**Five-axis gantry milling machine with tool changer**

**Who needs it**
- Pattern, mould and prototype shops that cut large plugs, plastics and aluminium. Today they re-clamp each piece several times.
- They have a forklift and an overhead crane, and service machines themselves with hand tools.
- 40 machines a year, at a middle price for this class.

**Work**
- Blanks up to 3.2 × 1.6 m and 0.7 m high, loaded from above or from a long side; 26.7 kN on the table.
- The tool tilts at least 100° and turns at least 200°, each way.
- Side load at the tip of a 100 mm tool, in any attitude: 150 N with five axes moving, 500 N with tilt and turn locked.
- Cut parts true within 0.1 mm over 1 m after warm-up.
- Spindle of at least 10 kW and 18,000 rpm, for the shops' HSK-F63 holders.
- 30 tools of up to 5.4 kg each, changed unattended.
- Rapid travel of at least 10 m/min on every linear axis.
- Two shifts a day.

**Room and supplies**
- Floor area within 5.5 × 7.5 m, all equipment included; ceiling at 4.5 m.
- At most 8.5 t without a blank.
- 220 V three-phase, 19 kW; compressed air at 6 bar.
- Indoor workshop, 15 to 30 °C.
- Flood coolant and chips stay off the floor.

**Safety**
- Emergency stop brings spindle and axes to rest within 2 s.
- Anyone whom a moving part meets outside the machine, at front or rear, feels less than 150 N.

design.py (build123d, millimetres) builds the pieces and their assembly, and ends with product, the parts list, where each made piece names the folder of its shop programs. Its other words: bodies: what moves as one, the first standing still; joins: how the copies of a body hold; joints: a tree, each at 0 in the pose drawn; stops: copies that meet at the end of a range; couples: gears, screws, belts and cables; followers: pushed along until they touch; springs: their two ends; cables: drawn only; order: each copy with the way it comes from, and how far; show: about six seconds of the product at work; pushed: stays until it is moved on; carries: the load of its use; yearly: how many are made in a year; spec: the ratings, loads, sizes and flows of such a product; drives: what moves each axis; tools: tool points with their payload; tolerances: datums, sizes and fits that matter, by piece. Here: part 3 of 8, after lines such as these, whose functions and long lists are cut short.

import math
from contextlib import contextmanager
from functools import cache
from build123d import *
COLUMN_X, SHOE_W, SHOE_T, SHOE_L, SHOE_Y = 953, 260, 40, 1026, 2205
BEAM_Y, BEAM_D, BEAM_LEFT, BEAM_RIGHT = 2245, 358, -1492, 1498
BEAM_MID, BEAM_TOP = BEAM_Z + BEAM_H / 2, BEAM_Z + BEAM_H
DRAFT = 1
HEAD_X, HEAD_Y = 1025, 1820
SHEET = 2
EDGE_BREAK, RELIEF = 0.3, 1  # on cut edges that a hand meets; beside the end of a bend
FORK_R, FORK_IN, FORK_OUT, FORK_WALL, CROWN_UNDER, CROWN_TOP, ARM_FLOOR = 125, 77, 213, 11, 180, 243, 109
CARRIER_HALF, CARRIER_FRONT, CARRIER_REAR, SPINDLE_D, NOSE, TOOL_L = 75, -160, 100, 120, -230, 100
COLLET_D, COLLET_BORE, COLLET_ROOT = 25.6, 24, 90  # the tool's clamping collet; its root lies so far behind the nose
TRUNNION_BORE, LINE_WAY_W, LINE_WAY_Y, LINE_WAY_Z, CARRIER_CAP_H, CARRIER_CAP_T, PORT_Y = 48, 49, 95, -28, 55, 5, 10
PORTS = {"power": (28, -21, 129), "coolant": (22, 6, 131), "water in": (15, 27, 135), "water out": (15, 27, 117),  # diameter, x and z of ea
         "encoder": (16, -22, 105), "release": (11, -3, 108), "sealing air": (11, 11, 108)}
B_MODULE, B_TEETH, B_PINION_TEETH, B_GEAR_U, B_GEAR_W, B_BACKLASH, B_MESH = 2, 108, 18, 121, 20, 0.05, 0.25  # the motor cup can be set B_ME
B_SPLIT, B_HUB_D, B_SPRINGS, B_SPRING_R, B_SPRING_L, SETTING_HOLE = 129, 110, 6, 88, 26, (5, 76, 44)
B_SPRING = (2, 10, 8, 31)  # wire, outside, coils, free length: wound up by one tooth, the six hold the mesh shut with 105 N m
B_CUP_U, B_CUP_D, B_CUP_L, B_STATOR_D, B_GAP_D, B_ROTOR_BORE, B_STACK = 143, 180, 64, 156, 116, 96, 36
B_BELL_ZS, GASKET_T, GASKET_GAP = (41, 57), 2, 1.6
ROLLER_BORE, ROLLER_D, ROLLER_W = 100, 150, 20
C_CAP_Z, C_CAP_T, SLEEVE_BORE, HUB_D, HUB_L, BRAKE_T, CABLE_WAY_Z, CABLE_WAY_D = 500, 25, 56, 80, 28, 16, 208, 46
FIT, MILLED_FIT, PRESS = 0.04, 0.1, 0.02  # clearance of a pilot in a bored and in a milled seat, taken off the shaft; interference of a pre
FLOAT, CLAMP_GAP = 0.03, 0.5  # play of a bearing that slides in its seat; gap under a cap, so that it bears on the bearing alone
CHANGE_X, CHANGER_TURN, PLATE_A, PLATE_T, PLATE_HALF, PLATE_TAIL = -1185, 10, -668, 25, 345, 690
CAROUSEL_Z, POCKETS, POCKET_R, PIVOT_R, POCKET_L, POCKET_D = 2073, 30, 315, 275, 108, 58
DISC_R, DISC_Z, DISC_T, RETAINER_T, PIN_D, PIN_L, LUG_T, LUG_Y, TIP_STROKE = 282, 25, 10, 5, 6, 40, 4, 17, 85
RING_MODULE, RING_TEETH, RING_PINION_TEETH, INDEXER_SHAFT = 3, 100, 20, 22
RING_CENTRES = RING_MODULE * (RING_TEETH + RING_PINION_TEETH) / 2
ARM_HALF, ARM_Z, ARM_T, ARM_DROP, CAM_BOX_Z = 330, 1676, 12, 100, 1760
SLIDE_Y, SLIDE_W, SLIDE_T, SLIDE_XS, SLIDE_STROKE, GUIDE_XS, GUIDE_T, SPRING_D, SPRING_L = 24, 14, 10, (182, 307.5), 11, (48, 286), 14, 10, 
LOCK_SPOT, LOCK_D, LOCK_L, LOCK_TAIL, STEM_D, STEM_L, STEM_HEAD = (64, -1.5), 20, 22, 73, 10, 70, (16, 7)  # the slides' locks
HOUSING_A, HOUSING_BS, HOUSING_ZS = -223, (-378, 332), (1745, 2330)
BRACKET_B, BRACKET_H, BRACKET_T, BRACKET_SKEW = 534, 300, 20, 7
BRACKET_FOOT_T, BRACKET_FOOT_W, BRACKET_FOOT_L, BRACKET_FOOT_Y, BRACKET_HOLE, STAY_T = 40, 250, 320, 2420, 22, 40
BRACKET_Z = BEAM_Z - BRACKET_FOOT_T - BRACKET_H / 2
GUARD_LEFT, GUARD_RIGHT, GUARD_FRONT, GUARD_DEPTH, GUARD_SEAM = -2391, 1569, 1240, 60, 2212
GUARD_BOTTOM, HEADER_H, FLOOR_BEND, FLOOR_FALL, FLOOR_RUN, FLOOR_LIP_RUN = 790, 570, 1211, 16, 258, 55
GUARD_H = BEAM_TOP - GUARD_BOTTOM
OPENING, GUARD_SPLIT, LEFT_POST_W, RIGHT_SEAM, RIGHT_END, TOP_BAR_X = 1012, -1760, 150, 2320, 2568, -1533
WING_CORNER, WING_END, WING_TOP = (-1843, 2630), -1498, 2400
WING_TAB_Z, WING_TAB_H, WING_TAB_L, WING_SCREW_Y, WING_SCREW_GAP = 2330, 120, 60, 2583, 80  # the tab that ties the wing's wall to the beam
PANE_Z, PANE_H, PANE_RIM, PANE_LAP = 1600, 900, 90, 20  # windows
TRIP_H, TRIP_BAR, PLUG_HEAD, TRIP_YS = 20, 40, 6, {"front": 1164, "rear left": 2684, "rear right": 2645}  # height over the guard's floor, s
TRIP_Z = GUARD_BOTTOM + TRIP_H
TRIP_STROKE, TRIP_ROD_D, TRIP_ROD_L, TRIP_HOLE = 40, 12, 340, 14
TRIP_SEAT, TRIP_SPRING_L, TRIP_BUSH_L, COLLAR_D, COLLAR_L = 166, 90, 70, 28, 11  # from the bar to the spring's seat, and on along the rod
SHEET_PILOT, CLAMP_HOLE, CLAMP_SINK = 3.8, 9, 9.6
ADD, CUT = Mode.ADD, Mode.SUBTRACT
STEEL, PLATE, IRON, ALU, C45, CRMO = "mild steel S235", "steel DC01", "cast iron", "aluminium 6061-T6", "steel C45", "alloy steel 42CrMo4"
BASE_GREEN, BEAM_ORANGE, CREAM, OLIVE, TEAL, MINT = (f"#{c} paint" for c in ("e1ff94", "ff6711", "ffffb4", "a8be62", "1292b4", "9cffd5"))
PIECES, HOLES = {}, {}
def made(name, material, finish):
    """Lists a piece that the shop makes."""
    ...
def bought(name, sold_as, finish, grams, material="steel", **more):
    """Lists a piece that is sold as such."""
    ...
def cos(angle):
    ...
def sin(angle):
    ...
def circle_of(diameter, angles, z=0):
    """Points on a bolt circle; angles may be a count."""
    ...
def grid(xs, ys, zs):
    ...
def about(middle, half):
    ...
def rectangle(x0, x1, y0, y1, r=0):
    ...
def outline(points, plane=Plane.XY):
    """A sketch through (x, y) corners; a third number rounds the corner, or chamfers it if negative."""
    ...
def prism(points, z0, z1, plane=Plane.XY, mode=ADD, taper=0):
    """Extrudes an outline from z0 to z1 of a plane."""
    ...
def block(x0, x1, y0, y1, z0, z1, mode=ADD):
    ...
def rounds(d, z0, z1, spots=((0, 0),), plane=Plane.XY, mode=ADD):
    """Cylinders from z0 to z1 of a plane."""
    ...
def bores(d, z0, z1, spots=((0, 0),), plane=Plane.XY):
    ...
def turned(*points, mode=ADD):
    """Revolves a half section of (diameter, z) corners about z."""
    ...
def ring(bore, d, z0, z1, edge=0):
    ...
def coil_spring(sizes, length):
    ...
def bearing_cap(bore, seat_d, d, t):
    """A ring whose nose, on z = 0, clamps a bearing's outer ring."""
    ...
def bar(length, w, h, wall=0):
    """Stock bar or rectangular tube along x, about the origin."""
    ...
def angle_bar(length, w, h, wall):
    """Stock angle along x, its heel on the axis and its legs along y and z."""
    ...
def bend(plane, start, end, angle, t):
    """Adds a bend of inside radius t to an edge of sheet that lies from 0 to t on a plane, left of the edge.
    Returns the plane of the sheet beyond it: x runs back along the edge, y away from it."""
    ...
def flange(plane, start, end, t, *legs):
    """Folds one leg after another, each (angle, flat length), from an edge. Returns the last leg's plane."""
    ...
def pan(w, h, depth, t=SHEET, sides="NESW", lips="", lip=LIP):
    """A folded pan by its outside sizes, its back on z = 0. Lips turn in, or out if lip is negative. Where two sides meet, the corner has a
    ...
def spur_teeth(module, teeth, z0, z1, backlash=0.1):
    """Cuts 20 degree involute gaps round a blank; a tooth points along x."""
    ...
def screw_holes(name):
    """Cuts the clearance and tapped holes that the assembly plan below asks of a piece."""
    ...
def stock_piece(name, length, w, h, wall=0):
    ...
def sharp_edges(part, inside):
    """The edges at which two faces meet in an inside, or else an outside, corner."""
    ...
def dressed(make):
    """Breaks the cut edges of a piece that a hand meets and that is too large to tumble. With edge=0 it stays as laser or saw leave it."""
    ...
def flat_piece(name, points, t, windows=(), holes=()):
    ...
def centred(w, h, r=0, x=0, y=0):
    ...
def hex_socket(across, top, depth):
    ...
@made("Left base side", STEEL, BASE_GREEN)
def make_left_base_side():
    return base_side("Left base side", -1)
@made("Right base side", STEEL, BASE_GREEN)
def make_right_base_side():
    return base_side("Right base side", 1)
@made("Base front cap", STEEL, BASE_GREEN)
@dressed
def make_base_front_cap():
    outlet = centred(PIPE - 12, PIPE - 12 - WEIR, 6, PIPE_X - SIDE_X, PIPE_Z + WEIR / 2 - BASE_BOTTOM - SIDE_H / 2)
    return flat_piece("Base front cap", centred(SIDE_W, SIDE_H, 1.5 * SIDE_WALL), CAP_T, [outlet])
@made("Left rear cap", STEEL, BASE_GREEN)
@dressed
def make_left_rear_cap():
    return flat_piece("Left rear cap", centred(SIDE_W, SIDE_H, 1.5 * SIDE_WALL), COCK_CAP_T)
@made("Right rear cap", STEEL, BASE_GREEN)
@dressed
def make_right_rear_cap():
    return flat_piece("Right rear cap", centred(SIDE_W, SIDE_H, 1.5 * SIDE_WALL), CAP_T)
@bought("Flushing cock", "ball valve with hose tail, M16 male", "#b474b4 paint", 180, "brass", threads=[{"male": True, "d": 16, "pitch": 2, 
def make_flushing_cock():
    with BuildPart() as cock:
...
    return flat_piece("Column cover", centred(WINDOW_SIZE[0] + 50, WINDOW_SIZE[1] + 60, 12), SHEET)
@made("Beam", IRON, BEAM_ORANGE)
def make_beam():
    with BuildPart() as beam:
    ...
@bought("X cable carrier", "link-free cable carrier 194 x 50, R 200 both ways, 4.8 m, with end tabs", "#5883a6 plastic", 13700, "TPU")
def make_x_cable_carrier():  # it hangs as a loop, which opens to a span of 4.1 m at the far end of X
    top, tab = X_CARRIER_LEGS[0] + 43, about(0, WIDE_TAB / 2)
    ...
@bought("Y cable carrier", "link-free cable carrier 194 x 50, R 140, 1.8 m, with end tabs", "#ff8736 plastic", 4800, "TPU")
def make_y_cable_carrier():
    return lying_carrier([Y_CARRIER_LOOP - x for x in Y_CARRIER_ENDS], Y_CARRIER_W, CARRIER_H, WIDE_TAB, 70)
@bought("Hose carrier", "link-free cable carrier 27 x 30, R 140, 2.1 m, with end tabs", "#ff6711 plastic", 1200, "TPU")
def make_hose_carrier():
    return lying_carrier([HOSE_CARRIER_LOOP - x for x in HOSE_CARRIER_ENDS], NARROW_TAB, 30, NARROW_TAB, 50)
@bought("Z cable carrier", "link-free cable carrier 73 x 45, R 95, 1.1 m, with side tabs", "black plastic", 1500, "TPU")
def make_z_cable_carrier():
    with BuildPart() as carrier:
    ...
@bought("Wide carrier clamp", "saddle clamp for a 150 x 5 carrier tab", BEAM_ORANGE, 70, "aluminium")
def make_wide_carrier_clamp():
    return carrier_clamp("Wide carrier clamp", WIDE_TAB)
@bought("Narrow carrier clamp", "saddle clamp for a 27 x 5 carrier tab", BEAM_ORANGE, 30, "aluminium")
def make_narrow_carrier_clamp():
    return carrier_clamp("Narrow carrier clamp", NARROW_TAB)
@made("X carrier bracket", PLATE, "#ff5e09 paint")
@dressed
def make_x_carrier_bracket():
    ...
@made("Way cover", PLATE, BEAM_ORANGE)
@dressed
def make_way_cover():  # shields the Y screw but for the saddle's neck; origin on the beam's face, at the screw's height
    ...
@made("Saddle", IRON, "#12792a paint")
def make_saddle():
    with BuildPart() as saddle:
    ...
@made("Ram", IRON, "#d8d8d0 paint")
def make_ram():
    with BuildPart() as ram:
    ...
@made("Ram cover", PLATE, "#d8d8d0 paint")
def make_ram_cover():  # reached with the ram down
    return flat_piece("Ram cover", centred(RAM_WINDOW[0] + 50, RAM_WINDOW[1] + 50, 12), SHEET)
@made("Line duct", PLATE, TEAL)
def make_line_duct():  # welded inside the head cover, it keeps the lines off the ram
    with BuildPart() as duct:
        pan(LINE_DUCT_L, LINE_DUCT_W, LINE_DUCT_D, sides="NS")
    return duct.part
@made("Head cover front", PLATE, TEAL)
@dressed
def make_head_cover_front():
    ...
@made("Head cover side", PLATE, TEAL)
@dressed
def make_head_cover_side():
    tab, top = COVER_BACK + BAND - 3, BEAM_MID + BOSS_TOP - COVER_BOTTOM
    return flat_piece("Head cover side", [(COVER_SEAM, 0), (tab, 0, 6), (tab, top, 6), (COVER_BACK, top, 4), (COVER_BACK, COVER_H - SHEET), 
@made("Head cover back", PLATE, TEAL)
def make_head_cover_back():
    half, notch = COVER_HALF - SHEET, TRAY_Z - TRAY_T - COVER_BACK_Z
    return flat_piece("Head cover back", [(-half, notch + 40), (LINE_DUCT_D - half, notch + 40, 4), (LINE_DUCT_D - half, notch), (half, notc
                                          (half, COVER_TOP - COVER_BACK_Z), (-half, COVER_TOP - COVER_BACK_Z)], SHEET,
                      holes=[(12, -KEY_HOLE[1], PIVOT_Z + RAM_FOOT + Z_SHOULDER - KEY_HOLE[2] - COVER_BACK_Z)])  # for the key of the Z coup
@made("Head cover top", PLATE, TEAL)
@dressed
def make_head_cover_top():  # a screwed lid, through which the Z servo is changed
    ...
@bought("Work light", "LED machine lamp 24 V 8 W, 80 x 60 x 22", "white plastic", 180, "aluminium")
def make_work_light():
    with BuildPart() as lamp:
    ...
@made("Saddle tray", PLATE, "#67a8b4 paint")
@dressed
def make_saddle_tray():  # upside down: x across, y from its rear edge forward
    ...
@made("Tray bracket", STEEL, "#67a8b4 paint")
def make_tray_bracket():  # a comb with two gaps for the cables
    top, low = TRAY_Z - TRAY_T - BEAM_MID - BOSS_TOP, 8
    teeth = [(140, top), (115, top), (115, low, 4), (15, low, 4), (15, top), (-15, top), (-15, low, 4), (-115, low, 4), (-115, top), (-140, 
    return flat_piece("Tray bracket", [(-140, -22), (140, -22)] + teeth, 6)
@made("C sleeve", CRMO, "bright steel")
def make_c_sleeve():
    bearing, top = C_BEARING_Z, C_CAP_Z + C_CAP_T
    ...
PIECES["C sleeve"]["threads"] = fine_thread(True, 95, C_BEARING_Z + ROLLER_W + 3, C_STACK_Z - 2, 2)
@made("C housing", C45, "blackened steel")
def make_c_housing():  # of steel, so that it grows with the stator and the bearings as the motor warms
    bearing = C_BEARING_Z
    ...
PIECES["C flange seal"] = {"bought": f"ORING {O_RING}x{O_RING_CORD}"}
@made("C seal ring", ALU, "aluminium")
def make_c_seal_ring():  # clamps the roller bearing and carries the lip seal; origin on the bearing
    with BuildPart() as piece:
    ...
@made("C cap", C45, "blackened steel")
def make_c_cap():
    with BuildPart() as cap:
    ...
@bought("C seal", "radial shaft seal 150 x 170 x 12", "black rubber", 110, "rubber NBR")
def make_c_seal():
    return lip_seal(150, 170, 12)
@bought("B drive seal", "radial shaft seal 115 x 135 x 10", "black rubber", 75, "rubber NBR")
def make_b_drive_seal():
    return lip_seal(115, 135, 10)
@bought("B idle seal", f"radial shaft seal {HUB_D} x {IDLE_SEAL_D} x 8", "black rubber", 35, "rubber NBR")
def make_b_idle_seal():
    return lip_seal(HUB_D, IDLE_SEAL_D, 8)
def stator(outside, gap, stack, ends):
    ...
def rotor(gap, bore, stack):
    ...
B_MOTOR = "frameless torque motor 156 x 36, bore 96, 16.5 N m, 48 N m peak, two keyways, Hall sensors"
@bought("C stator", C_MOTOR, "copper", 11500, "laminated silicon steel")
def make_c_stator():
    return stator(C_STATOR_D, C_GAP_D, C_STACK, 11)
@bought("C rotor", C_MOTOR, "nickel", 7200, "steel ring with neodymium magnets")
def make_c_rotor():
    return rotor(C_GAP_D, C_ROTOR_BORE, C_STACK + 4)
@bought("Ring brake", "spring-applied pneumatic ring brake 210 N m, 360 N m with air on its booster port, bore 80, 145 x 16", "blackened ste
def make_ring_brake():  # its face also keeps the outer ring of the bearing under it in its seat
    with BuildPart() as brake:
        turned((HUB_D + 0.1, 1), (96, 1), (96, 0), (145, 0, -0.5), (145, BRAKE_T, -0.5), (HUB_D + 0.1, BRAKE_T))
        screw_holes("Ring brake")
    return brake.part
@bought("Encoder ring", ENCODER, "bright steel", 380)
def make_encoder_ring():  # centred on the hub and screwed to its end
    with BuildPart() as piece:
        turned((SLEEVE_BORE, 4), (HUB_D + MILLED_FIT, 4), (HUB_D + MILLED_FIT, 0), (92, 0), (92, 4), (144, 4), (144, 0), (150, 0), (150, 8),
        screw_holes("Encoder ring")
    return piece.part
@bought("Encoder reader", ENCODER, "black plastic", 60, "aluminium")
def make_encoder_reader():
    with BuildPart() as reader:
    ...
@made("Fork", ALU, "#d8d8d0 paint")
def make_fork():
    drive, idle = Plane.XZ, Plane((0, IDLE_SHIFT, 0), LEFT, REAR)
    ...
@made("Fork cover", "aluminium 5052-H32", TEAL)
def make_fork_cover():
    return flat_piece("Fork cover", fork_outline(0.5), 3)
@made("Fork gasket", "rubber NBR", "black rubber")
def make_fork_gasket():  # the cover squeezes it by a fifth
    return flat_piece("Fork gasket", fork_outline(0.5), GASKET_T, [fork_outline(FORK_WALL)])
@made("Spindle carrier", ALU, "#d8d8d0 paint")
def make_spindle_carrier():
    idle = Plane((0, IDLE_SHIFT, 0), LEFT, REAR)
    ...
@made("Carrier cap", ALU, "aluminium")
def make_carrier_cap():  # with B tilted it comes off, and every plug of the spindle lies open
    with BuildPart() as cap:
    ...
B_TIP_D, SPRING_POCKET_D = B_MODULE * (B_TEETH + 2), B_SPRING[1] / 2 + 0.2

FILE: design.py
def spring_pockets(s):
    """The half of each spring's room that lies in the B gear (s = 1) or in the split gear (s = -1)."""
    room = centred(16, B_SPRING[3], 3.1, B_SPRING_R, s * (B_SPRING[3] - B_SPRING_L) / 2)
    return [[(x * cos(a) - y * sin(a), x * sin(a) + y * cos(a), r) for x, y, r in room] for a in range(0, 360, 360 // B_SPRINGS)]


@made("B gear", CRMO, "bright steel")
def make_b_gear():  # gear and trunnion in one; its pilot stops short, so that the screws clamp the bearing
    outer = B_GEAR_U + B_GEAR_W
    with BuildPart() as gear:
        turned((50, CARRIER_HALF - 3 + CLAMP_GAP, -1), (ROLLER_BORE - FIT, CARRIER_HALF - 3 + CLAMP_GAP, -0.8), (ROLLER_BORE - FIT, ARM_FLOOR), (B_HUB_D - FIT, ARM_FLOOR, -0.5),
               (B_HUB_D - FIT, B_SPLIT), (B_TIP_D, B_SPLIT), (B_TIP_D, outer), (50, outer, -1))
        spur_teeth(B_MODULE, B_TEETH, B_SPLIT, outer, B_BACKLASH)
        for pocket in spring_pockets(1):
            prism(pocket, B_SPLIT, B_SPLIT + SPRING_POCKET_D, mode=CUT)
        bores(SETTING_HOLE[0], B_SPLIT, outer, [SETTING_HOLE[1:]])  # a pin holds the two gears wound up until the pinion is in
        screw_holes("B gear")
    return gear.part


@made("B split gear", CRMO, "bright steel")
def make_b_split_gear():  # its springs turn it against the B gear, so the pair grips the pinion's teeth from both sides; the gear room is packed with grease
    with BuildPart() as gear:
        turned((B_HUB_D, ARM_FLOOR + 0.1), (118, ARM_FLOOR + 0.1, -0.5), (118, B_GEAR_U), (B_TIP_D, B_GEAR_U), (B_TIP_D, B_SPLIT), (B_HUB_D, B_SPLIT, -1))
        spur_teeth(B_MODULE, B_TEETH, B_GEAR_U, B_SPLIT, B_BACKLASH)
        for pocket in spring_pockets(-1):
            prism(pocket, B_SPLIT - SPRING_POCKET_D, B_SPLIT, mode=CUT)
        bores(SETTING_HOLE[0], B_GEAR_U, B_SPLIT, [SETTING_HOLE[1:]])
    return gear.part


@made("B gear spring", "spring steel", "bright steel")
def make_b_gear_spring():
    return coil_spring(B_SPRING, B_SPRING_L)


@made("B spacer", C45, "bright steel")
def make_b_spacer():  # the lip seal runs on it
    with BuildPart() as spacer:
        ring(ROLLER_BORE + 0.1, 115, 0, ARM_FLOOR - ROLLER_W - CARRIER_HALF, 0.8)
    return spacer.part


@made("B clamp ring", C45, "blackened steel")
def make_b_clamp_ring():
    with BuildPart() as piece:
        bearing_cap(134, ROLLER_D, 180, 7)
        screw_holes("B clamp ring")
    return piece.part


@made("B idle trunnion", C45, "bright steel")
def make_b_idle_trunnion():  # it slides in its bearing, as the drive side alone locates the carrier
    with BuildPart() as trunnion:
        ring(TRUNNION_BORE, HUB_D - FLOAT, CARRIER_HALF - 3, ARM_FLOOR + HUB_L, 0.8)
        screw_holes("B idle trunnion")
    return trunnion.part


@made("B motor cup", ALU, "aluminium")
def make_b_motor_cup():
    with BuildPart() as cup:
        turned((44, 0), (B_CUP_D - 2 * B_MESH, 0, -0.8), (B_CUP_D - 2 * B_MESH, B_CUP_L), (B_STATOR_D + 0.05, B_CUP_L), (B_STATOR_D + 0.05, 18), (B_STATOR_D - 5, 18), (B_STATOR_D - 5, 8),
               (66, 8), (66, 33), (52 - PRESS, 33), (52 - PRESS, 4), (44, 4))
        bores(11, 0, 8, [(68, 0)])  # motor leads
        screw_holes("B motor cup")
    return cup.part


@made("Pinion bearing cap", STEEL, "zinc steel")
def make_pinion_bearing_cap():  # keeps the bearing in when the motor warms the cup
    with BuildPart() as cap:
        ring(44, 72, 0, 3)
        screw_holes("Pinion bearing cap")
    return cap.part


KEY_Z = sum(B_BELL_ZS) / 2 - 1


PINION_JOURNAL = 24.99  # 25 g5, for the bearing and the rotor's bell


@made("B pinion", CRMO, "bright steel")
def make_b_pinion():  # cut on its shaft; origin at the motor cup's seat
    tip, low = B_MODULE * (B_PINION_TEETH + 2), B_GEAR_U - 1 - B_CUP_U
    with BuildPart() as pinion:
        turned((0, low), (tip, low), (tip, -1), (30, -1), (30, 4), (PINION_JOURNAL, 4), (PINION_JOURNAL, B_BELL_ZS[1] - 1, -0.5), (0, B_BELL_ZS[1] - 1))
        spur_teeth(B_MODULE, B_PINION_TEETH, low, -1, B_BACKLASH)
        prism(centred(8, 14, 4, 0, KEY_Z), 8.5, 13, Plane.YZ, CUT)  # keyseat, DIN 6885
        screw_holes("B pinion")
    return pinion.part


@bought("Key 8x7", "parallel key DIN 6885 A 8 x 7 x 14", "bright steel", 5)
def make_key_8x7():
    with BuildPart() as key:
        prism(centred(8, 14, 4, 0, KEY_Z), 8.5, 15.5, Plane.YZ)
    return key.part


@made("Pinion spacer", C45, "bright steel")
def make_pinion_spacer():
    with BuildPart() as spacer:
        ring(25.1, 34, 0, B_BELL_ZS[0] - 34, 0.5)
    return spacer.part


@bought("End washer", "large washer 8.4 x 34 x 3", "bright steel", 20)
def make_end_washer():
    with BuildPart() as washer:
        ring(8.4, 34, 0, 3)
    return washer.part


@made("B rotor bell", C45, "bright steel")
def make_b_rotor_bell():
    low, high = B_BELL_ZS
    with BuildPart() as bell:
        turned((76, 14), (102, 14), (102, 17), (B_ROTOR_BORE - FIT, 17), (B_ROTOR_BORE - FIT, high, -0.8), (25, high, -0.5), (25, low, -0.5), (76, low))
        block(0, 15.8, -4, 4, low, high, CUT)
    return bell.part


@bought("B stator", B_MOTOR, "copper", 2700, "laminated silicon steel")
def make_b_stator():
    return stator(B_STATOR_D, B_GAP_D, B_STACK, 8)


@bought("B rotor", B_MOTOR, "nickel", 900, "steel ring with neodymium magnets")
def make_b_rotor():
    return rotor(B_GAP_D, B_ROTOR_BORE, B_STACK + 2)


SPINDLE = "motor spindle cartridge 120, HSK-F63, 12 kW, 12 N m, 20000 rpm, water cooled, air release, drawbar and tool sensors, four coolant jets, sine encoder"


@bought("Spindle cartridge", SPINDLE, "bright steel", 21000)
def make_spindle_cartridge():
    with BuildPart() as case:
        turned((63.4, NOSE + 4), (86, NOSE + 4, -2), (104, NOSE + 24), (104, CARRIER_FRONT - 16), (148, CARRIER_FRONT - 16, -1), (148, CARRIER_FRONT), (SPINDLE_D - FIT, CARRIER_FRONT),
               (SPINDLE_D - FIT, CARRIER_REAR - 5, -2), (0, CARRIER_REAR - 5), (0, 60), (63.4, 60))
        prism(rectangle(-38, 38, -42, PORT_Y, 4), CARRIER_REAR - 5, CARRIER_REAR + 45)
        for d, x, z in PORTS.values():
            bores(d, -PORT_Y, 8 - PORT_Y, [(x, z)], Plane.XZ)
        bores(3, NOSE, NOSE + 14, circle_of(74, 4))  # coolant jets
        screw_holes("Spindle cartridge")
    return case.part


@bought("Spindle shaft", SPINDLE, "ground steel", 7000)
def make_spindle_shaft():  # HSK-F63: hollow 1:10 taper, 38 across, with face contact; the drawbar is drawn back, so that its cone spreads the collet
    root = NOSE + COLLET_ROOT
    with BuildPart() as shaft:
        turned((38, NOSE), (63, NOSE), (63, 59.8), (0, 59.8), (0, NOSE + 6), (COLLET_BORE, NOSE + 6, -0.5), (COLLET_BORE, NOSE + 12), (14, NOSE + 19), (14, root),
               (COLLET_D + 3, root), (COLLET_D + 3, root - 3), (COLLET_D + 0.4, root - 3), (COLLET_D + 0.4, NOSE + 28), (35.2, NOSE + 28))
    return shaft.part


@bought("Spindle collet", SPINDLE, "blackened steel", 40, "spring steel", flexible=True)
def make_spindle_collet():  # six fingers clamp the shank by its 30 degree shoulder; they spring 2 inward when air pushes the drawbar out
    root = NOSE + COLLET_ROOT
    with BuildPart() as collet:
        turned((COLLET_BORE, NOSE + 8), (30, NOSE + 8, -1.5), (30, NOSE + 13.3), (COLLET_D, NOSE + 14.6), (COLLET_D, root - 3), (COLLET_D + 3, root - 3), (COLLET_D + 3, root), (COLLET_BORE, root))
        with Locations((0, 0, NOSE + (COLLET_ROOT - 8) / 2)), PolarLocations(COLLET_D / 2, 6):
            Box(10, 3, COLLET_ROOT - 8, mode=CUT)
    return collet.part


@bought("Tool holder", "collet chuck HSK-F63 ER32 with a 16 mm end mill", "bright steel", 1100)
def make_tool_holder():  # DIN 69893 form F: clamping shoulder inside the taper, 60 degree gripper groove 18 below the face
    with BuildPart() as holder:
        turned((0, 2), (30.5, 2), (30.5, 13), (26, 14.3), (26, 25), (35.5, 25), (38, 0), (63, 0), (63, -13.8), (55, -16.1), (55, -19.9), (63, -22.2), (63, -26), (40, -26), (40, -42),
               (50, -42), (50, -64, -3), (16, -64), (16, -TOOL_L), (0, -TOOL_L))
        with Locations((0, 0, 12 - TOOL_L)), PolarLocations(8, 3):
            Box(8, 5, 24, mode=CUT)  # flutes
    return holder.part


# ======================================================================== tool changer; about the carousel's axis, x up, z = 0 on the plate's left face
FOLLOWER_D, FOLLOWER_W, FOLLOWER_Z, FOLLOWER_REACH, TRACK_W, TRACK_DEPTH, GATE, SLIT = 12, 10, -8, 30, 12.6, 15, 34, 8.5
FORK_TRACK = (POCKET_R - TRACK_W / 2, POCKET_R + 9)  # radii in the tipper's fork: wider than the track, as the roller turns over in it
TIP_TRAVEL = FORK_TRACK[1] - (2 * PIVOT_R - POCKET_R) - FOLLOWER_W / 2  # here the pocket stands upright against its stop, with 1 of the stroke to spare


@made("Changer plate", ALU, "#ffff10 paint")
def make_changer_plate():
    h, tail = PLATE_HALF, about(BRACKET_Z - CAROUSEL_Z, BRACKET_H / 2)
    edge = [(-h, -h, 30), (h, -h, 30), (h, h + 25, 30), (tail[1], h + 110, 30), (tail[1], PLATE_TAIL, 20), (tail[0], PLATE_TAIL, 20), (tail[0], h + 70, 30), (-h, h + 25, 30),
            (-h, GATE), (-197, GATE, 7), (-197, -GATE, 7), (-h, -GATE)]
    with BuildPart() as plate:
        prism(edge, -PLATE_T, 0)
        turned(*rectangle(*about(2 * POCKET_R, TRACK_W), -TRACK_DEPTH, 0), mode=CUT)  # the followers' track
        bores(50, -PLATE_T, 0)
        bores(70, -PLATE_T, 0, [(RING_CENTRES, 0)])
        screw_holes("Changer plate")
    return plate.part


@made("Carousel axle", C45, "bright steel")
def make_carousel_axle():
    with BuildPart() as axle:
        turned((0, -PLATE_T - 14), (100, -PLATE_T - 14, -1), (100, -PLATE_T), (50 - FIT, -PLATE_T), (50 - FIT, 20, -0.8), (40, 20), (40, 80, -1.2), (0, 80))  # M40 x 1.5 at the end
        screw_holes("Carousel axle")
    return axle.part


PIECES["Carousel axle"]["threads"] = fine_thread(True, 40, 62, 80)

@made("Carousel gear", C45, "bright steel")
def make_carousel_gear():
    tip = RING_MODULE * (RING_TEETH + 2)
    with BuildPart() as gear:
        turned((74, 4, -0.5), (tip, 4), (tip, DISC_Z), (120 - MILLED_FIT, DISC_Z), (120 - MILLED_FIT, 60, -1), (90, 60, -0.8), (90, 20), (74, 20))
        spur_teeth(RING_MODULE, RING_TEETH, 4, DISC_Z, 0.15)
        screw_holes("Carousel gear")
    return gear.part


@made("Carousel pinion", C45, "bright steel")
def make_carousel_pinion():  # its H7 bore slides on by hand, so that no pressing force goes through the servo's bearings; the key drives it and a set screw holds it
    with BuildPart() as pinion:
        tip = RING_MODULE * (RING_PINION_TEETH + 2)
        turned((INDEXER_SHAFT, -18, -0.5), (40, -18, -0.5), (40, 0), (tip, 0), (tip, 20), (INDEXER_SHAFT, 20, -0.5))
        spur_teeth(RING_MODULE, RING_PINION_TEETH, 0, 20, 0.15)
        block(0, 13.8, -3, 3, -18, 20, CUT)  # keyway, DIN 6885
        screw_holes("Carousel pinion")
    return pinion.part


@bought("Carousel servo", SERVO["Carousel"], "black paint", 5200)
def make_carousel_servo():
    return servo_case("Carousel servo", 90, 230, 70, INDEXER_SHAFT)


@bought("Carousel servo shaft", SERVO["Carousel"], "bright steel", 700)
def make_carousel_servo_shaft():
    return servo_rotor(90, INDEXER_SHAFT, PLATE_T + 24, 230, 6)


def lug_slots(z0, z1):
    tongue, r = LUG_Y - LUG_T / 2 - 0.3, 3.3  # the tongue between the slots guides the pocket's lugs
    slots = [Solid.extrude(outline(rectangle(PIVOT_R - 20, DISC_R + 10, *about(y, r), r), Plane.XY.offset(z0)), (0, 0, z1 - z0)) for y in about(0, tongue + r)]
    add([Rot(0, 0, 360 * k / POCKETS) * slot for k in range(POCKETS) for slot in slots], mode=CUT)


@made("Carousel disc", ALU, "aluminium")
def make_carousel_disc():
    with BuildPart() as disc:
        ring(120, 2 * DISC_R, 0, DISC_T)
        bores(75, 0, DISC_T, circle_of(370, range(0, 360, 36)))
        lug_slots(0, DISC_T)
        groove = Solid.extrude(outline(centred(PIN_D + 0.1, PIN_L + 5.2, 2.6, PIVOT_R), Plane.XY.offset(DISC_T - PIN_D - 0.05)), (0, 0, PIN_D + 1))
        add([Rot(0, 0, 360 * k / POCKETS) * groove for k in range(POCKETS)], mode=CUT)
        screw_holes("Carousel disc")
    return disc.part


@made("Pin retainer", STEEL, "zinc steel")
def make_pin_retainer():
    with BuildPart() as retainer:
        ring(450, 2 * DISC_R, 0, RETAINER_T)
        lug_slots(0, RETAINER_T)
        screw_holes("Pin retainer")
    return retainer.part


POCKET_PIVOT, POCKET_WALL, POCKET_BOSS, PEG_D = (PIVOT_R - POCKET_R, 10), 3, 25, 12


@cache
def pocket_rib():
    """Along x; its inner edge has the 1:10 taper of the shank, and its foot runs on to the boss."""
    foot = POCKET_BOSS - 3
    with BuildPart() as rib:
        prism([(8, 2), (25, 2), (27, POCKET_L), (19, POCKET_L), (19 - (POCKET_L - foot) / 20, foot), (8, foot)], -2, 2, Plane.XZ)
        prism([(-1.7, 2), (1.7, 2), (0.7, POCKET_L), (-0.7, POCKET_L)], 0, 30, Plane.YZ, Mode.INTERSECT)
    return rib.part


@cache
def pocket_moulding():
    """A cup on two lugs; its six ribs seat the HSK-F63 taper and brace the boss. Origin on its axis at the closed end."""
    wall, (x, z), rib = POCKET_WALL, POCKET_PIVOT, pocket_rib()
    with BuildPart() as pocket:
        for y in about(0, LUG_Y):
            prism(centred(LUG_T + 0.4, 60, 0, y, z + 15), -15, x - 9, Plane.YZ, taper=0.5)
        prism([(x - 8, z - 7, 7), (-15, z - 7.4), (-15, z + 34), (x - 8, z + 6, 8)], -POCKET_D, POCKET_D, Plane.XZ, Mode.INTERSECT)
        turned((0, 0), (POCKET_D - 4, 0, 1.2), (POCKET_D, POCKET_L), (0, POCKET_L))
        turned((0, 0), (PEG_D - 0.4, 0), (PEG_D - 0.9, POCKET_BOSS), (PEG_D + 6, POCKET_BOSS), (PEG_D + 6.8, wall), (POCKET_D - 4 - 2 * wall, wall), (POCKET_D - 2 * wall, POCKET_L),
               (0, POCKET_L), mode=CUT)
        add([Rot(0, 0, a) * rib for a in range(0, 360, 60)])
        fillet(sharp_edges(pocket.part, inside=True), wall / 2)
    return pocket.part


@made("Tool pocket", "PA6-GF30", "#4d9b00 plastic")
def make_tool_pocket():
    with BuildPart() as pocket:
        add(pocket_moulding())
        bores(PIN_D - 0.03, -PIN_L, PIN_L, [POCKET_PIVOT], Plane.XZ)  # the ends of the disc's groove keep the pin in
        bores(PEG_D, 0, POCKET_BOSS)
    return pocket.part


PIECES["Pocket pin"] = {"bought": f"ISO2338 {PIN_D}x{PIN_L}"}


@cache
def make_pocket_pin():
    with BuildPart() as pin:
        turned((0, 0), (PIN_D, 0, -0.6), (PIN_D, PIN_L, -0.6), (0, PIN_L))
    return pin.part


@bought("Pocket follower", "stud roller 12 x 10 with a cylindrical tread, reach 30, M8 x 12", "bright steel", 24, threads=fine_thread(True, 8, 0, 12, 1.25))
def make_pocket_follower():  # a tool of 5.4 kg presses it on the track with 210 N, or 280 MPa along its line of contact
    low, high = about(-FOLLOWER_REACH, FOLLOWER_W / 2)
    with BuildPart() as stud:
        turned((0, low), (FOLLOWER_D, low, 1), (FOLLOWER_D, high, 1), (7.5, high), (7.5, -1.5), (18, -1.5), (18, 0), (8, 0), (8, 12), (0, 12))
        hex_socket(4, low + 4, 4)
    return stud.part


@bought("Pocket catch", "tool pot catch for HSK 50 and F63 shanks, four sprung balls, pull-out 200 N, M8", "blackened steel", 180)
def make_pocket_catch():  # its balls catch the shank's clamping shoulder; its spigot takes the follower's clamp, not the plastic
    with BuildPart() as catch:
        turned((0, 0), (PEG_D - 0.1, 0, -0.5), (PEG_D - 0.1, POCKET_BOSS), (16, POCKET_BOSS), (16, POCKET_L - 22), (25.8, POCKET_L - 22), (25.8, POCKET_L - 5, -2), (0, POCKET_L - 5))
        with Locations(*circle_of(22, 4, POCKET_L - 11.5)):
            Sphere(3.5)
        hex_socket(6, POCKET_L - 5, 5)
        screw_holes("Pocket catch")
    return catch.part


TIPPER_Z, TIPPER_X = -PLATE_T - 24, 30 - POCKET_R


@made("Tipper fork", C45, "blackened steel")
def make_tipper_fork():  # carries the track across the gate; origin on the carousel's axis
    with BuildPart() as fork:
        block(-POCKET_R - 14, TIPPER_X, 1 - GATE, GATE - 1, TIPPER_Z - 14, 0)
        turned(*rectangle(*(2 * r for r in FORK_TRACK), -33, 0), mode=CUT)
        block(-POCKET_R - 14, -POCKET_R, -SLIT / 2, SLIT / 2, -33, 0, CUT)
        screw_holes("Tipper fork")
    return fork.part


POCKET_STOP_T, POCKET_STOP_U = 12, 54
POCKET_STOP_TIP = 36.65  # from the plate's left face to the side of the upright pocket


@made("Pocket stop", STEEL, "zinc steel")
def make_pocket_stop():  # bridges the gate under the plate; the tipper presses the pocket against its set screw
    side = [(GATE, 40, 6), (GATE, 2), (GATE + 24, 2), (GATE + 24, POCKET_STOP_U, 6)]
    return flat_piece("Pocket stop", side + [(-p[0], *p[1:]) for p in side[::-1]], POCKET_STOP_T)


CYLINDER = f"guided air cylinder 32 x {TIP_STROKE}, two guide rods 16, cushioned, with two sensors, 480 N at 6 bar"
CYLINDER_X, CYLINDER_W, GUIDE_RODS = TIPPER_X + TIP_STROKE + 14, 112, [(-39, 0), (39, 0)]


@bought("Tipper cylinder", CYLINDER, "aluminium", 1500, "aluminium")
def make_tipper_cylinder():  # along z from its nose
    with BuildPart() as barrel:
        prism(centred(CYLINDER_W, 48, -4), 0, TIP_STROKE + 44)
        bores(12.2, 0, 12)
        bores(32, 12, TIP_STROKE + 32)
        bores(16.1, 0, TIP_STROKE + 44, GUIDE_RODS)
        screw_holes("Tipper cylinder")
    return barrel.part


@bought("Tipper rod", CYLINDER, "bright steel", 1000)
def make_tipper_rod():  # piston, guide rods and yoke
    end = TIPPER_X - CYLINDER_X
    with BuildPart() as rod:
        prism(centred(CYLINDER_W - 2, 44, -4), end, end + 12)
        turned((0, end), (12, end), (12, 12), (31.8, 12), (31.8, 32), (0, 32))
        rounds(16, end, 42, GUIDE_RODS)
        screw_holes("Tipper rod")
    return rod.part


CAM_BOX = "tool changer cam box with 0.75 kW servo, worm, globoidal cam, encoder and brake; 180 deg turn, 100 lift"
CAM_BOX_BACK, CAM_BOX_HALF = -580 + ARM_HALF, 125


@bought("Cam box", CAM_BOX, "dark grey paint", 52000, "cast iron")
def make_cam_box():  # on the double arm's axis, from its underside
    with BuildPart() as case:
        prism(rectangle(CAM_BOX_BACK, 80, -CAM_BOX_HALF, CAM_BOX_HALF, -8), 0, 250)
        prism(centred(100, 100, -16, -150), 250, 440)
        bores(60.2, 0, 20)
        bores(76, 20, 40 + ARM_DROP)
        screw_holes("Cam box")
    return case.part


@bought("Cam box quill", CAM_BOX, "bright steel", 2500)
def make_cam_box_quill():
    low = ARM_Z + ARM_T + 20 - CAM_BOX_Z
    with BuildPart() as quill:
        turned((40.2, low), (60, low), (60, 20 + ARM_DROP), (75.8, 20 + ARM_DROP), (75.8, 40 + ARM_DROP), (40.2, 40 + ARM_DROP))
    return quill.part


@bought("Cam box shaft", CAM_BOX, "bright steel", 2800)
def make_cam_box_shaft():
    face = ARM_Z + ARM_T - CAM_BOX_Z
    with BuildPart() as shaft:
        turned((0, face - 8), (30, face - 8, -0.5), (30, face), (84, face), (84, face + 19.8), (40, face + 19.8), (40, 39 + ARM_DROP), (0, 39 + ARM_DROP))
        screw_holes("Cam box shaft")
    return shaft.part


@made("Cam box spacer", STEEL, "zinc steel")
def make_cam_box_spacer():
    return stock_piece("Cam box spacer", CAM_BOX_BACK - ARM_HALF - PLATE_A - PLATE_T, 40, 140)


GRIP_D, GRIP_RELIEF, TONGUE_T = 55.8, 64, 3.4  # a tongue in the groove of an HSK 63 flange, 55 across and 3.75 wide
ARM_LOCKS = [(s * LOCK_SPOT[0], s * (SLIDE_Y + LOCK_SPOT[1])) for s in (-1, 1)]
ARM_CLAMPS = [(s * x, s * SLIDE_Y) for s in (-1, 1) for x in (130, 250)]  # under the slides' guides


def grip_outline(d, s):
    return rectangle(*about(s * ARM_HALF, d / 2), *sorted((-s * d / 2, s * 80)), d / 2)


@made("Double arm", C45, "#ffeaff paint")
def make_double_arm():
    half = [(ARM_HALF + 40, -48, 38), (ARM_HALF + 40, 14, 4), (ARM_HALF - 36, 14, 3), (ARM_HALF - 46, 48, 10)]
    with BuildPart() as arm:
        prism(half + [(-x, -y, r) for x, y, r in half], 0, ARM_T)
        for s in (-1, 1):
            prism(grip_outline(GRIP_D, s), 0, ARM_T, mode=CUT)
            for z in (0, (ARM_T + TONGUE_T) / 2):
                prism(grip_outline(GRIP_RELIEF, s), z, z + (ARM_T - TONGUE_T) / 2, mode=CUT)
            bores(40, 0, ARM_T, [(s * (110 + 52 * k), -s * 20) for k in range(4)])
        bores(30.3, 0, ARM_T)
        bores(LOCK_D, 0, ARM_T, ARM_LOCKS)
        bores(CLAMP_HOLE, 0, ARM_T, ARM_CLAMPS)
        screw_holes("Double arm")
    return arm.part

SHOULDER_X, SPRING_X = SLIDE_XS[0] + 8, SLIDE_XS[0] - SPRING_L
SLIDE_WAY, SLIDE_NOTCH = rectangle(SPRING_X, GUIDE_XS[1] + 10, *about(0, SLIDE_W / 2 + 0.2), 2.1), rectangle(SLIDE_XS[0] - SLIDE_STROKE, SHOULDER_X, *about(0, SLIDE_W + 0.5), 2.1)


TAIL_WAY = rectangle(LOCK_TAIL - SLIDE_STROKE - 3, SHOULDER_X, -SLIDE_W - 0.5, 0.3 - SLIDE_W / 2, 2.1)


@made("Grip slide", C45, "blackened steel")
def make_grip_slide():  # its nose closes behind the tool's flange; its tail runs past the spring to the lock plunger
    (heel, nose), half = SLIDE_XS, SLIDE_W / 2
    side = [(SHOULDER_X, -SLIDE_W, 2.5), (SHOULDER_X, -half), (nose, -half, half)]
    return flat_piece("Grip slide", side + [(p[0], -p[1], *p[2:]) for p in side[::-1]] + [(heel, SLIDE_W, 2.5), (heel, -half), (LOCK_TAIL, -half), (LOCK_TAIL, -SLIDE_W)], SLIDE_T)


LOCK_Z = CAM_BOX_Z - STEM_HEAD[1] - STEM_L - ARM_Z - ARM_T  # the plunger's top, from the arm's, while the cam box presses it down
LOCK_STROKE, LOCK_SPRING_L = SLIDE_T + 0.3 - LOCK_Z, STEM_L + LOCK_Z - GUIDE_T
LOCK_SPRING = (1, 13, 18, 80)  # wire, outside, coils, free length: 4.5 N with the plunger up


@made("Lock plunger", C45, "blackened steel")
def make_lock_plunger():  # as the arm drops from the cam box it rises behind the slide's tail, and the tool can't leave during the swing
    with BuildPart() as plunger:
        turned((0, -LOCK_L), (LOCK_D - 0.08, -LOCK_L, -0.8), (LOCK_D - 0.08, 0, -0.8), (0, 0))
        screw_holes("Lock plunger")
    return plunger.part


@bought("Lock stem", f"shoulder screw {STEM_D} x {STEM_L}, M8, 12.9, with a locking patch", "blackened steel", 55, threads=fine_thread(True, 8, 0, -13, 1.25))
def make_lock_stem():
    head, high = STEM_HEAD
    with BuildPart() as stem:
        turned((0, -13), (8, -13, -0.6), (8, 0), (STEM_D - 0.03, 0), (STEM_D - 0.03, STEM_L), (head, STEM_L), (head, STEM_L + high, -1), (0, STEM_L + high))
        hex_socket(5, STEM_L + high, 4.9)
    return stem.part


@bought("Lock sleeve", f"steel spacer sleeve 13.5 x 18 x {LOCK_SPRING_L - 1}", "blackened steel", 44)
def make_lock_sleeve():  # keeps chips out of the spring, and the plunger from being pushed out of the arm
    with BuildPart() as sleeve:
        ring(13.5, 18, 0, LOCK_SPRING_L - 1)
    return sleeve.part


@made("Lock spring", "spring steel", "bright steel")
def make_lock_spring():
    return coil_spring(LOCK_SPRING, LOCK_SPRING_L)


@made("Slide guide", STEEL, "#ff12ff paint")
def make_slide_guide():
    with BuildPart() as guide:
        block(*GUIDE_XS, -20, 20, 0, GUIDE_T)
        for room in (SLIDE_WAY, SLIDE_NOTCH, TAIL_WAY):
            prism(room, 0, SLIDE_T + 0.3, mode=CUT)
        bores(LOCK_D + 1, 0, SLIDE_T + 0.3, [LOCK_SPOT])
        bores(STEM_D + 0.3, 0, GUIDE_T, [LOCK_SPOT])
        screw_holes("Slide guide")
    return guide.part


SPRING_WIRE, SPRING_COILS, SPRING_FREE = 1.5, 18, 57  # shot peened; 47 N at rest, 98 N at the end of the stroke


@made("Slide spring", "spring steel", "bright steel")
def make_slide_spring():
    with BuildPart() as spring:
        ring(SPRING_D - 2 * SPRING_WIRE, SPRING_D, 0, SPRING_L)
    return spring.part


def stay_a(b):
    """Where the bracket's stay, which lies under the guard's top bar, crosses a line b of the changer."""
    return (TOP_BAR_X - CHANGE_X + b * sin(CHANGER_TURN)) / cos(CHANGER_TURN)


PLATE_BACK, STAY_B = PLATE_A + PLATE_T, CAM_BOX_HALF + BRACKET_T
STAY_Y = HEAD_Y + stay_a(STAY_B) * sin(CHANGER_TURN) + STAY_B * cos(CHANGER_TURN)
STAY_L, WEB_TURN = BRACKET_FOOT_Y + BRACKET_FOOT_L / 2 - STAY_Y, CHANGER_TURN + BRACKET_SKEW
BRACKET_L = ((stay_a(BRACKET_B) - PLATE_BACK - BRACKET_T) * cos(CHANGER_TURN) - STAY_T / 2) / cos(WEB_TURN)
HOUSING_W, HOUSING_H, HOUSING_D = HOUSING_BS[1] - HOUSING_BS[0], HOUSING_ZS[1] - HOUSING_ZS[0], HOUSING_A - PLATE_A - PLATE_T


@made("Changer housing", PLATE, "#5f7911 paint")
def make_changer_housing():  # x toward the front, y up
    x, y, wall = HOUSING_W / 2 - 2 * SHEET, HOUSING_H / 2, HOUSING_D - 4 * SHEET
    with BuildPart() as housing:
        prism(rectangle(-x, x, -y, y), 0, SHEET)
        flange(Plane.XY, (x, -y), (x, y), SHEET, (90, wall), (90, 66))
        flange(Plane.XY, (-x, y), (-x, -y), SHEET, (90, wall), (-90, 30))
        bores(40, -HOUSING_W / 2, SHEET - HOUSING_W / 2, [(40, HOUSING_D - 130)], Plane.YZ)
        notch = rectangle(-HOUSING_H, BRACKET_Z + BRACKET_H / 2 + 5 - sum(HOUSING_ZS) / 2, *about(HOUSING_A - stay_a(HOUSING_BS[1]), STAY_T / 2 + 6), 4)
        prism(notch, -HOUSING_W / 2, SHEET - HOUSING_W / 2, Plane.YZ, CUT)  # for the stay
        screw_holes("Changer housing")
    return housing.part


@made("Changer lid", PLATE, "#5f7911 paint")
@dressed
def make_changer_lid():
    return flat_piece("Changer lid", centred(HOUSING_D, HOUSING_W, 4), SHEET)


BRACKET_SCREWS = grid((-130, 0, 130), (-92, 28), 0)


@made("Bracket foot", STEEL, "#67cfff paint")
def make_bracket_foot():  # its wide holes let the changer be shifted 5 each way until the arm meets the spindle
    with BuildPart() as foot:
        bar(BRACKET_FOOT_L, BRACKET_FOOT_W, BRACKET_FOOT_T)
        bores(BRACKET_HOLE, -BRACKET_FOOT_T / 2, BRACKET_FOOT_T / 2, BRACKET_SCREWS)
    return foot.part


@bought("Clamp washer", "heavy washer DIN 6340 13 x 35 x 5", "blackened steel", 32)
def make_clamp_washer():
    with BuildPart() as washer:
        ring(13, 35, 0, 5)
    return washer.part


@made("Stay flange", STEEL, "#67cfff paint")
def make_stay_flange():
    return stock_piece("Stay flange", 240, 140, BRACKET_T)


def mitred_bar(length, t, start, end):
    a, b = (t / 2 * math.tan(math.radians(angle)) for angle in (start, end))
    with BuildPart() as piece:
        prism([(-a, -t / 2), (length - b, -t / 2), (length + b, t / 2), (a, t / 2)], -BRACKET_H / 2, BRACKET_H / 2)
    return piece.part


@made("Bracket stay", STEEL, "#67cfff paint")
def make_bracket_stay():  # takes the cam box straight to the beam; stay, web and changer close a triangle, so that no bar is twisted
    return mitred_bar(STAY_L, STAY_T, -CHANGER_TURN, 0)


RIB_T, RIB_A, RIB_BS = 10, -570, (510, 580, 650)


@made("Tail rib", ALU, "#ffff10 paint")
def make_tail_rib():  # on the upper edge of the plate's tail
    return flat_piece("Tail rib", [(PLATE_BACK + 1, 390), (RIB_A - 25, 345), (RIB_A, 345, 4), (RIB_A, PLATE_TAIL, 4), (PLATE_A, PLATE_TAIL, 4), (PLATE_A, 490, 4), (PLATE_BACK + 1, 490, 2)], RIB_T)


@made("Bracket flange", STEEL, "#67cfff paint")
def make_bracket_flange():
    return stock_piece("Bracket flange", BRACKET_H, 200, BRACKET_T)


@made("Bracket web", STEEL, "#67cfff paint")
def make_bracket_web():
    return mitred_bar(BRACKET_L, 30, BRACKET_SKEW, WEB_TURN)


# ======================================================================== guard
def guard_panel(name, width, high=GUARD_H, window=False, rods=()):
    """x along the wall, y up, the flanges inward."""
    with BuildPart() as panel:
        pan(width, high, GUARD_DEPTH)
        if window:
            prism(centred(width - 2 * PANE_RIM, PANE_H, 30, 0, PANE_Z - GUARD_BOTTOM - high / 2), 0, SHEET, mode=CUT)
        if rods:
            bores(TRIP_HOLE, 0, SHEET, [(x, TRIP_Z - GUARD_BOTTOM - high / 2) for x in rods])
        screw_holes(name)
    return panel.part


FRONT_PANELS = {"Guard front outer": (GUARD_LEFT + GUARD_DEPTH, GUARD_SPLIT), "Guard front left": (GUARD_SPLIT, -OPENING), "Guard front right": (OPENING, GUARD_RIGHT - GUARD_DEPTH)}
SIDE_PANELS = {"Guard side left": (GUARD_FRONT + LEFT_POST_W, GUARD_SEAM), "Guard side right": (GUARD_FRONT + GUARD_DEPTH, RIGHT_SEAM), "Guard side rear": (RIGHT_SEAM, RIGHT_END)}
WIDTH = {name: b - a for name, (a, b) in {**FRONT_PANELS, **SIDE_PANELS}.items()}
TRIP_RODS = {"front left": (-2220, -1300), "rear left": (-1790, -1570), "right": (1310, 1430)}


def front_panel(name, window):
    a, b = FRONT_PANELS[name]
    return guard_panel(name, b - a, window=window, rods=[(a + b) / 2 - x for x in TRIP_RODS["front left"] + TRIP_RODS["right"] if a < x < b])


@made("Guard front outer", PLATE, "#ff9c94 paint")
@dressed
def make_guard_front_outer():
    return front_panel("Guard front outer", False)


@made("Guard front left", PLATE, "#ff12b4 paint")
@dressed
def make_guard_front_left():
    return front_panel("Guard front left", True)


@made("Guard front right", PLATE, "#7d67b4 paint")
@dressed
def make_guard_front_right():
    return front_panel("Guard front right", True)


@made("Left header", PLATE, "#e11272 paint")
@dressed
def make_left_header():
    return guard_panel("Left header", OPENING, HEADER_H)


@made("Right header", PLATE, "#ffff11 paint")
@dressed
def make_right_header():
    return guard_panel("Right header", OPENING, HEADER_H)


@made("Guard side left", PLATE, "#ffeaff paint")
@dressed
def make_guard_side_left():
    return guard_panel("Guard side left", WIDTH["Guard side left"], window=True)


@made("Guard side right", PLATE, "#67ff11 paint")
@dressed
def make_guard_side_right():
    return guard_panel("Guard side right", WIDTH["Guard side right"], window=True)


@made("Guard side rear", PLATE, "#7979d5 paint")
@dressed
def make_guard_side_rear():
    return guard_panel("Guard side rear", WIDTH["Guard side rear"])


def pane(name, panel):  # bonded inside with elastic polyurethane, so that a blow presses it against the panel
    return stock_piece(name, WIDTH[panel] - 2 * (PANE_RIM - PANE_LAP), PANE_H + 2 * PANE_LAP, 6)


@made("Front left window", "PC", "clear")
def make_front_left_window():
    return pane("Front left window", "Guard front left")


@made("Front right window", "PC", "clear")
def make_front_right_window():
    return pane("Front right window", "Guard front right")


@made("Left window", "PC", "clear")
def make_left_window():
    return pane("Left window", "Guard side left")


@made("Right window", "PC", "clear")
def make_right_window():
    return pane("Right window", "Guard side right")


@made("Left corner post", STEEL, "#ff9c94 paint")
def make_left_corner_post():
    return stock_piece("Left corner post", GUARD_H - SHEET, LEFT_POST_W, GUARD_DEPTH, 5)


@made("Right corner post", STEEL, "#7d67b4 paint")
def make_right_corner_post():
    return stock_piece("Right corner post", GUARD_H - SHEET, GUARD_DEPTH, GUARD_DEPTH, 5)


@made("Rear corner post", STEEL, CREAM)
@dressed
def make_rear_corner_post():
    return stock_piece("Rear corner post", GUARD_H, 40, GUARD_DEPTH, 5)


@made("Left post cap", PLATE, "#ff9c94 paint")
def make_left_post_cap():
    return flat_piece("Left post cap", centred(GUARD_DEPTH, LEFT_POST_W, 7.5), SHEET)


@made("Right post cap", PLATE, "#7d67b4 paint")
def make_right_post_cap():
    return flat_piece("Right post cap", centred(GUARD_DEPTH, GUARD_DEPTH, 7.5), SHEET)


@bought("Corner bumper", "rubber D bumper 25 x 20, 1200 long, self-adhesive", "black rubber", 450, "rubber EPDM")
def make_corner_bumper():
    with BuildPart() as bumper:
        prism([(-12.5, 0), (-12.5, -20, 12.5), (12.5, -20, 12.5), (12.5, 0)], 0, 1200)
    return bumper.part


@bought("Pull handle", "bow handle 120, M5", "black plastic", 70, "PA6")
def make_pull_handle():
    with BuildPart() as handle:
        prism([(-68, 0), (-52, 0), (-52, 26, 6), (52, 26, 6), (52, 0), (68, 0), (68, 38, 14), (-68, 38, 14)], -8, 8, Plane.XZ)
        screw_holes("Pull handle")
    return handle.part


@bought("Strip curtain", "PVC strip curtain 2000 x 1350 on its hanging rail", "clear", 7500, "PVC")
def make_strip_curtain():  # origin on top of its rail
    with BuildPart() as curtain:
        block(-1000, 1000, -12, 18, -5, 0)
        with Locations(*[(200 * k - 900, 17, -675) for k in range(10)]):
            Box(197, 2, 1350)
        screw_holes("Strip curtain")
    return curtain.part


def guard_floor(name, side, flat):
    """Origin at the bend, on the guard's front line; the slope drains into the chip channel, and a lip leads the coolant round the shoe."""
    seam, shoe = GUARD_SEAM - GUARD_FRONT, SHOE_Y - SHOE_L / 2 - 4 - GUARD_FRONT
    with BuildPart() as floor:
        prism([(side * x, y) for x, y in flat], 0, SHEET)
        ends = [(0, 0), (0, seam)][::-side]
        slope = bend(Plane.XY, *ends, -FLOOR_FALL, SHEET)
        along = lambda y: y if side > 0 else seam - y
        notch = [(shoe + 4, FLOOR_LIP_RUN), (shoe + 4, FLOOR_LIP_RUN - RELIEF), (shoe, FLOOR_LIP_RUN - RELIEF)]
        prism([(along(y), run) for y, run in ((0, 0), (seam, 0), (seam, FLOOR_LIP_RUN), *notch, (shoe, FLOOR_RUN), (0, FLOOR_RUN))], 0, SHEET, slope)
        flange(slope, *sorted(((along(y), FLOOR_LIP_RUN) for y in (shoe + 4, seam)), reverse=True), SHEET, (90, 11))
        screw_holes(name)
    return floor.part


@made("Left guard floor", PLATE, "#f427b7 paint")
@dressed
def make_left_guard_floor():
    w, seam = -GUARD_LEFT - FLOOR_BEND, GUARD_SEAM - GUARD_FRONT
    return guard_floor("Left guard floor", -1, [(0, 0), (w, 0), (w, seam), (0, seam)])


@made("Right guard floor", PLATE, "#dfd3f5 paint")
@dressed
def make_right_guard_floor():
    w, seam, end = GUARD_RIGHT - FLOOR_BEND, GUARD_SEAM - GUARD_FRONT, RIGHT_END - GUARD_FRONT
    return guard_floor("Right guard floor", 1, [(0, 0), (w, 0), (w, end), (50, end), (50, seam), (0, seam)])


@made("Column skirt", PLATE, "#4e888f paint")
def make_column_skirt():
    return flat_piece("Column skirt", [(0, 0), (38, 0), (38, 55), (-100, 335), (-160, 335)], SHEET)


WING_START = (GUARD_LEFT + 12, GUARD_SEAM + 40)
WING_TURN = math.degrees(math.atan2(WING_CORNER[1] - WING_START[1], WING_CORNER[0] - WING_START[0]))


def from_wing_corner(points):
    return [(x - WING_CORNER[0], y - WING_CORNER[1]) for x, y in points]


@made("Wing floor", PLATE, "#844100 paint")
@dressed
def make_wing_floor():
    rear = WING_CORNER[1]
    return flat_piece("Wing floor", from_wing_corner([(GUARD_LEFT, GUARD_SEAM), (-1260, GUARD_SEAM), (-1260, rear - 35), (WING_END, rear - 35), (WING_END, rear), WING_CORNER, WING_START, (GUARD_LEFT, WING_START[1])]), SHEET)


@made("Wing wall", PLATE, CREAM)
@dressed
def make_wing_wall():  # origin at the foot of its outer corner; x to the right, y up
    high, back = WING_TOP - GUARD_BOTTOM, 2 * SHEET * math.tan(math.radians(WING_TURN / 2))
    to_post = math.dist(WING_START, WING_CORNER) - back - SHEET / math.tan(math.radians(WING_TURN))
    tab = Plane(Pos(BEAM_LEFT - WING_CORNER[0], BEAM_MID - GUARD_BOTTOM) * Rot(0, 0, DRAFT) * Pos(-2 * SHEET, WING_TAB_Z - BEAM_MID))  # its bend follows the draft of the beam's end
    with BuildPart() as wall:
        prism(rectangle(back, WING_END - WING_CORNER[0], 0, high), 0, SHEET)
        flange(Plane.XY, (back, high), (back, 0), SHEET, (WING_TURN, to_post))
        prism(rectangle(-10, 0, *about(0, WING_TAB_H / 2)), 0, SHEET, tab)
        flange(tab, (0, -WING_TAB_H / 2), (0, WING_TAB_H / 2), SHEET, (90, WING_TAB_L))
        bores(TRIP_HOLE, 0, SHEET, [(x - WING_CORNER[0], TRIP_Z - GUARD_BOTTOM) for x in TRIP_RODS["rear left"]])
        screw_holes("Wing wall")
    return wall.part


@made("Wing roof", PLATE, CREAM)
@dressed
def make_wing_roof():
    return flat_piece("Wing roof", from_wing_corner([(WING_START[0] + 3, WING_START[1] + 2), (-2300, 2276), (-2180, 2276), (-1560, 2497), (-1560, 2606), (WING_END, 2606), (WING_END, WING_CORNER[1]), WING_CORNER]), SHEET)


@made("Wing rim", PLATE, CREAM)
@dressed
def make_wing_rim():  # stiffens the roof along its edge and across its corner
    inner = [(-2290, 2276), (-1838, 2594), (-1793, 2440), (-1781, 2444), (-1826, 2595), (-1560, 2595)]
    return flat_piece("Wing rim", from_wing_corner([(-2341, 2280), *inner, (-1560, WING_CORNER[1]), WING_CORNER]), 3)


TOP_BAR_YS = GUARD_FRONT + 10, BEAM_Y + BEAM_D


@made("Guard top bar", STEEL, "#129cff paint")
@dressed
def make_guard_top_bar():
    return stock_piece("Guard top bar", TOP_BAR_YS[1] - TOP_BAR_YS[0], 40, 40, 5)


@made("Guard rear bar", STEEL, "#12be62 paint")
def make_guard_rear_bar():
    return stock_piece("Guard rear bar", TOP_BAR_X - 20 - GUARD_LEFT - GUARD_DEPTH, 30, 30, 2)


@made("Guard cross bar", STEEL, "#e1ff11 paint")
@dressed
def make_guard_cross_bar():
    return stock_piece("Guard cross bar", TOP_BAR_X - 20 - GUARD_LEFT - 15, 50, 30, 2)


@made("Left guard hanger", STEEL, BEAM_ORANGE)
def make_left_guard_hanger():
    with BuildPart() as hanger:
        angle_bar(200, 80, 50, 8)
        screw_holes("Left guard hanger")
    return hanger.part


@made("Right guard hanger", STEEL, BEAM_ORANGE)
def make_right_guard_hanger():
    return flat_piece("Right guard hanger", centred(120, 70, 6), 6)


@made("Trip frame side", STEEL, "#12e172 paint")
def make_trip_frame_side():
    return stock_piece("Trip frame side", 385, 30, 30, 2)


@made("Trip frame rail", STEEL, "#e14511 paint")
@dressed
def make_trip_frame_rail():
    return stock_piece("Trip frame rail", 848, 30, 30, 2)


TRIP_BARS = {"Front left trip bar": (-2345, -1070), "Rear left trip bar": (-2330, -1470), "Right trip bar": (1062, 1538)}


def trip_bar(name):
    return stock_piece(name, TRIP_BARS[name][1] - TRIP_BARS[name][0] - 2 * PLUG_HEAD, TRIP_BAR, TRIP_BAR, 2)


@bought("Trip bar plug", f"ribbed plug for square tube {TRIP_BAR} x {TRIP_BAR} x 2", "black plastic", 9, "LDPE")
def make_trip_bar_plug():
    with BuildPart() as plug:
        prism(centred(TRIP_BAR, TRIP_BAR, 3), 0, PLUG_HEAD)
        chamfer(plug.faces().sort_by(Axis.Z)[-1].edges(), 2)
        prism(centred(TRIP_BAR - 4 + 2 * PRESS, TRIP_BAR - 4 + 2 * PRESS, 1), -14, 0)
        prism(centred(TRIP_BAR - 9, TRIP_BAR - 9, 1), -14, 0, mode=CUT)
    return plug.part


@made("Front left trip bar", "aluminium 6063-T6", "#79122a paint")
def make_front_left_trip_bar():
    return trip_bar("Front left trip bar")


@made("Rear left trip bar", "aluminium 6063-T6", "#beffb4 paint")
def make_rear_left_trip_bar():
    return trip_bar("Rear left trip bar")


@made("Right trip bar", "aluminium 6063-T6", "#12cfff paint")
def make_right_trip_bar():
    return trip_bar("Right trip bar")


@bought("Trip rod", f"hardened linear shaft {TRIP_ROD_D} h6 x {TRIP_ROD_L}, one end tapped M5", "ground steel", 300, "bearing steel")
def make_trip_rod():  # from the bar inward
    with BuildPart() as rod:
        turned((0, 0), (TRIP_ROD_D, 0, -0.5), (TRIP_ROD_D, TRIP_ROD_L, -0.5), (0, TRIP_ROD_L))
        screw_holes("Trip rod")
    return rod.part


@bought("Trip bush", f"linear ball bush {TRIP_ROD_D}, long, sealed, in a block 42 x {TRIP_BUSH_L}, centre height {TRIP_H}, 810 N", "aluminium", 270, "aluminium")
def make_trip_bush():  # it rolls, so a bar that is struck at one end doesn't jam
    with BuildPart() as bush:
        prism(rectangle(-21, 21, 0, TRIP_H + 14, -2), -TRIP_BUSH_L / 2, TRIP_BUSH_L / 2, Plane.XZ)
        bores(TRIP_ROD_D + FIT, -TRIP_BUSH_L / 2, TRIP_BUSH_L / 2, [(0, TRIP_H)], Plane.XZ)
        screw_holes("Trip bush")
    return bush.part
